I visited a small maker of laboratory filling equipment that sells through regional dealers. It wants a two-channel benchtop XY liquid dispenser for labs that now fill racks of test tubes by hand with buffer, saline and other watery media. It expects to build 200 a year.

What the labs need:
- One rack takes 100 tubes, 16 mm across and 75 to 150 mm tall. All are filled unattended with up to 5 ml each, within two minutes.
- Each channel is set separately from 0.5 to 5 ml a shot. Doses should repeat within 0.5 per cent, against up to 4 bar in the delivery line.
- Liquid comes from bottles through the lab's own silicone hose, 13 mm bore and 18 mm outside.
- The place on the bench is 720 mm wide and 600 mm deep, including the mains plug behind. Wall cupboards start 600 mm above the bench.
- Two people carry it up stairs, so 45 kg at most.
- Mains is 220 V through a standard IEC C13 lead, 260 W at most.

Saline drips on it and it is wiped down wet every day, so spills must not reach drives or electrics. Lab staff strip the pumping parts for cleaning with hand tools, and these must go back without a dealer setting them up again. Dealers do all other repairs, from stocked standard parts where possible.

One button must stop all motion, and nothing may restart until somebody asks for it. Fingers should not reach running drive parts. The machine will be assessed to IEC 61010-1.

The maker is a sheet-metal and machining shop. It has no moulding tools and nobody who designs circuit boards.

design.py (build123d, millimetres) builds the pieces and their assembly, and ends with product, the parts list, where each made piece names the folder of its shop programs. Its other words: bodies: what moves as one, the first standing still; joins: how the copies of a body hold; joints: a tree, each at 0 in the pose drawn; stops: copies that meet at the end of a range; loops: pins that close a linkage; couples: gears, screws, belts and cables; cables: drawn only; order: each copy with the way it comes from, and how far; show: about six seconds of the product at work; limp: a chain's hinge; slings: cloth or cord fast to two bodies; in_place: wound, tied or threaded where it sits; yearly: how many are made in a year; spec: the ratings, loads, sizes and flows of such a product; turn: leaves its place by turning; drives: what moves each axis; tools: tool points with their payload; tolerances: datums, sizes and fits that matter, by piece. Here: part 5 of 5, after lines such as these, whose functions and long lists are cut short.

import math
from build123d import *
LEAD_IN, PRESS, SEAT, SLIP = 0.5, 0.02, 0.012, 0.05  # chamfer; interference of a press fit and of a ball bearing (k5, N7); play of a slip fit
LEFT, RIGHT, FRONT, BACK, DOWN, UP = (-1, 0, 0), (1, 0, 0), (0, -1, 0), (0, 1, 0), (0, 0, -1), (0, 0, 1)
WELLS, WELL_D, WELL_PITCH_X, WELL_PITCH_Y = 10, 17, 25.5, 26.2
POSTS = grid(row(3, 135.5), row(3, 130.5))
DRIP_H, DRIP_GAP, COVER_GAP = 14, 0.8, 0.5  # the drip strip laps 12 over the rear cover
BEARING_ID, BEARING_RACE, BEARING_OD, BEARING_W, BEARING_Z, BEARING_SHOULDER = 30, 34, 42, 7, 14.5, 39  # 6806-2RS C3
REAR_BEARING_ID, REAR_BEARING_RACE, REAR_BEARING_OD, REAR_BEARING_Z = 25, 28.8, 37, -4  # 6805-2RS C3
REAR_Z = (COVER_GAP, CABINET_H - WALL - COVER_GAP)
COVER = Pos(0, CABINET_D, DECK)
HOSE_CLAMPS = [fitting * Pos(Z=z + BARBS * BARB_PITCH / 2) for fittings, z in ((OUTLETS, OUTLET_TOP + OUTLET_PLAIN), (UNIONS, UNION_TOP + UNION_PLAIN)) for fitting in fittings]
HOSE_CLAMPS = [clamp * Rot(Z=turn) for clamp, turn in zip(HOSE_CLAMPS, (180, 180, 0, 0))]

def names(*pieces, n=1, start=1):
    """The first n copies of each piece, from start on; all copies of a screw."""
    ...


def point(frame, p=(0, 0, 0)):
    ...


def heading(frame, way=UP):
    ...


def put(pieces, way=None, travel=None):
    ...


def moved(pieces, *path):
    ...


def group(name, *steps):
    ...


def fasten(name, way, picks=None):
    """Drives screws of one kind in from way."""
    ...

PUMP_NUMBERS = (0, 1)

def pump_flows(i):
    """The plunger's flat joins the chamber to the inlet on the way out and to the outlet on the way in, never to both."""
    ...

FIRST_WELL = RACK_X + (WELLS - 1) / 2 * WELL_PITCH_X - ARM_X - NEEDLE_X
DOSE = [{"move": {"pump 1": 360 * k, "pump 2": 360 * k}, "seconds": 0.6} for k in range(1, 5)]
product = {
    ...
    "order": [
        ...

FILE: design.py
        moved("Y belt jaw-1", (3, 0, 0), (0, 0, 20)), put("Saddle-1", LEFT, 20), fasten("Saddle screw", LEFT), fasten("Y jaw screw", LEFT),
        put("Arm cover-1", FRONT, 310), fasten("Arm cover screw", RIGHT), moved("Belt guard-1", (0, 0, -1.4), (0, -25, 0), (0, 0, -20)), fasten("Belt guard screw", DOWN),
        group("end cap", put("End cap-1"), put("Y bumper-1", BACK, 10)), put("@end cap", FRONT, 20), fasten("End cap screw", UP, [1, 2]), fasten("End cap screw", LEFT, [3, 4]),
        group("slider", put("Slider-1"), put("Home dog-1", RIGHT, 10), fasten("Dog screw", LEFT)), moved("@slider", (0, -10, 0), (-20, 0, 0)), fasten("Slider screw", LEFT),
        put("Needle holder-1", LEFT, 10), fasten("Holder screw", LEFT), put("Needle clamp-1", LEFT, 10), moved("Needle clamp nut-1", (5, 0, 0), (0, 0, 35)), put(names("Needle clamp washer", n=2), LEFT, 10), fasten("Needle clamp screw", LEFT),
        group("rear cover", put("Rear cover-1"), put("Inlet canopy-1", BACK, 10), put("Earth stud-2", BACK, 15), put("Earth lug-2", FRONT, 15), put("Earth nut-2", FRONT, 15)),
        {**moved("@rear cover", (0, 0, -DRIP_H), (0, 40, 0)), "turn": {"at": point(COVER, (0, 0, REAR_Z[1])), "axis": RIGHT, "angle": 2.6}}, fasten("Rear cover screw", BACK),
        group("rack", put("Rack floor-1"), fasten("Rack floor screw", DOWN), put(names("Rack spacer", n=len(POSTS)), UP, 30), put("Rack plate-1", UP, 20), put(names("Rack post", n=len(POSTS)), UP, 15),
              put("Rack plate-2", UP, 10), fasten("Rack top screw", UP)),
        moved("@rack", (0, 0, 8), (0, -300, 0)),
        *[step for i in PUMP_NUMBERS for step in (group(f"needle {i + 1}", put(f"Needle-{i + 1}"), put(f"Needle union-{i + 1}", UP, 10)), put(f"@needle {i + 1}", UP, 190))],
        *[put(f"Hose clamp-{k + 1}", heading(place), 15) for k, place in enumerate(HOSE_CLAMPS)],
    ],
    "show": [
        {"move": {"y": 2 * WELL_PITCH_Y}, "seconds": 0.5}, DOSE[0], {"move": {"y": 0}, "seconds": 0.4}, DOSE[1],
        {"move": {"x": FIRST_WELL - 4 * WELL_PITCH_X, "y": -6 * WELL_PITCH_Y}, "seconds": 1}, DOSE[2],
        {"move": {"x": FIRST_WELL - (WELLS - 1) * WELL_PITCH_X, "y": -2 * WELL_PITCH_Y}, "seconds": 1}, DOSE[3], {"move": {"x": 0}, "seconds": 1}, {"move": {"y": 0}, "seconds": 0.3},
    ],
    # The outer rings' load turns with the crank: both seats are N7 on the ring's nominal size.
    "tolerances": {"Bearing flange": {"features": [{"at": (0, 0, z + BEARING_W / 2), "size": (SEAT - 0.033, SEAT - 0.008), "ra": 0.8} for z in (BEARING_Z, REAR_BEARING_Z)]}},
    "spec": {"size": [641, 513, 452], "grams": 38000, "volts": 220, "watts": 260, "flows": [flow for i in PUMP_NUMBERS for flow in pump_flows(i)]},
}
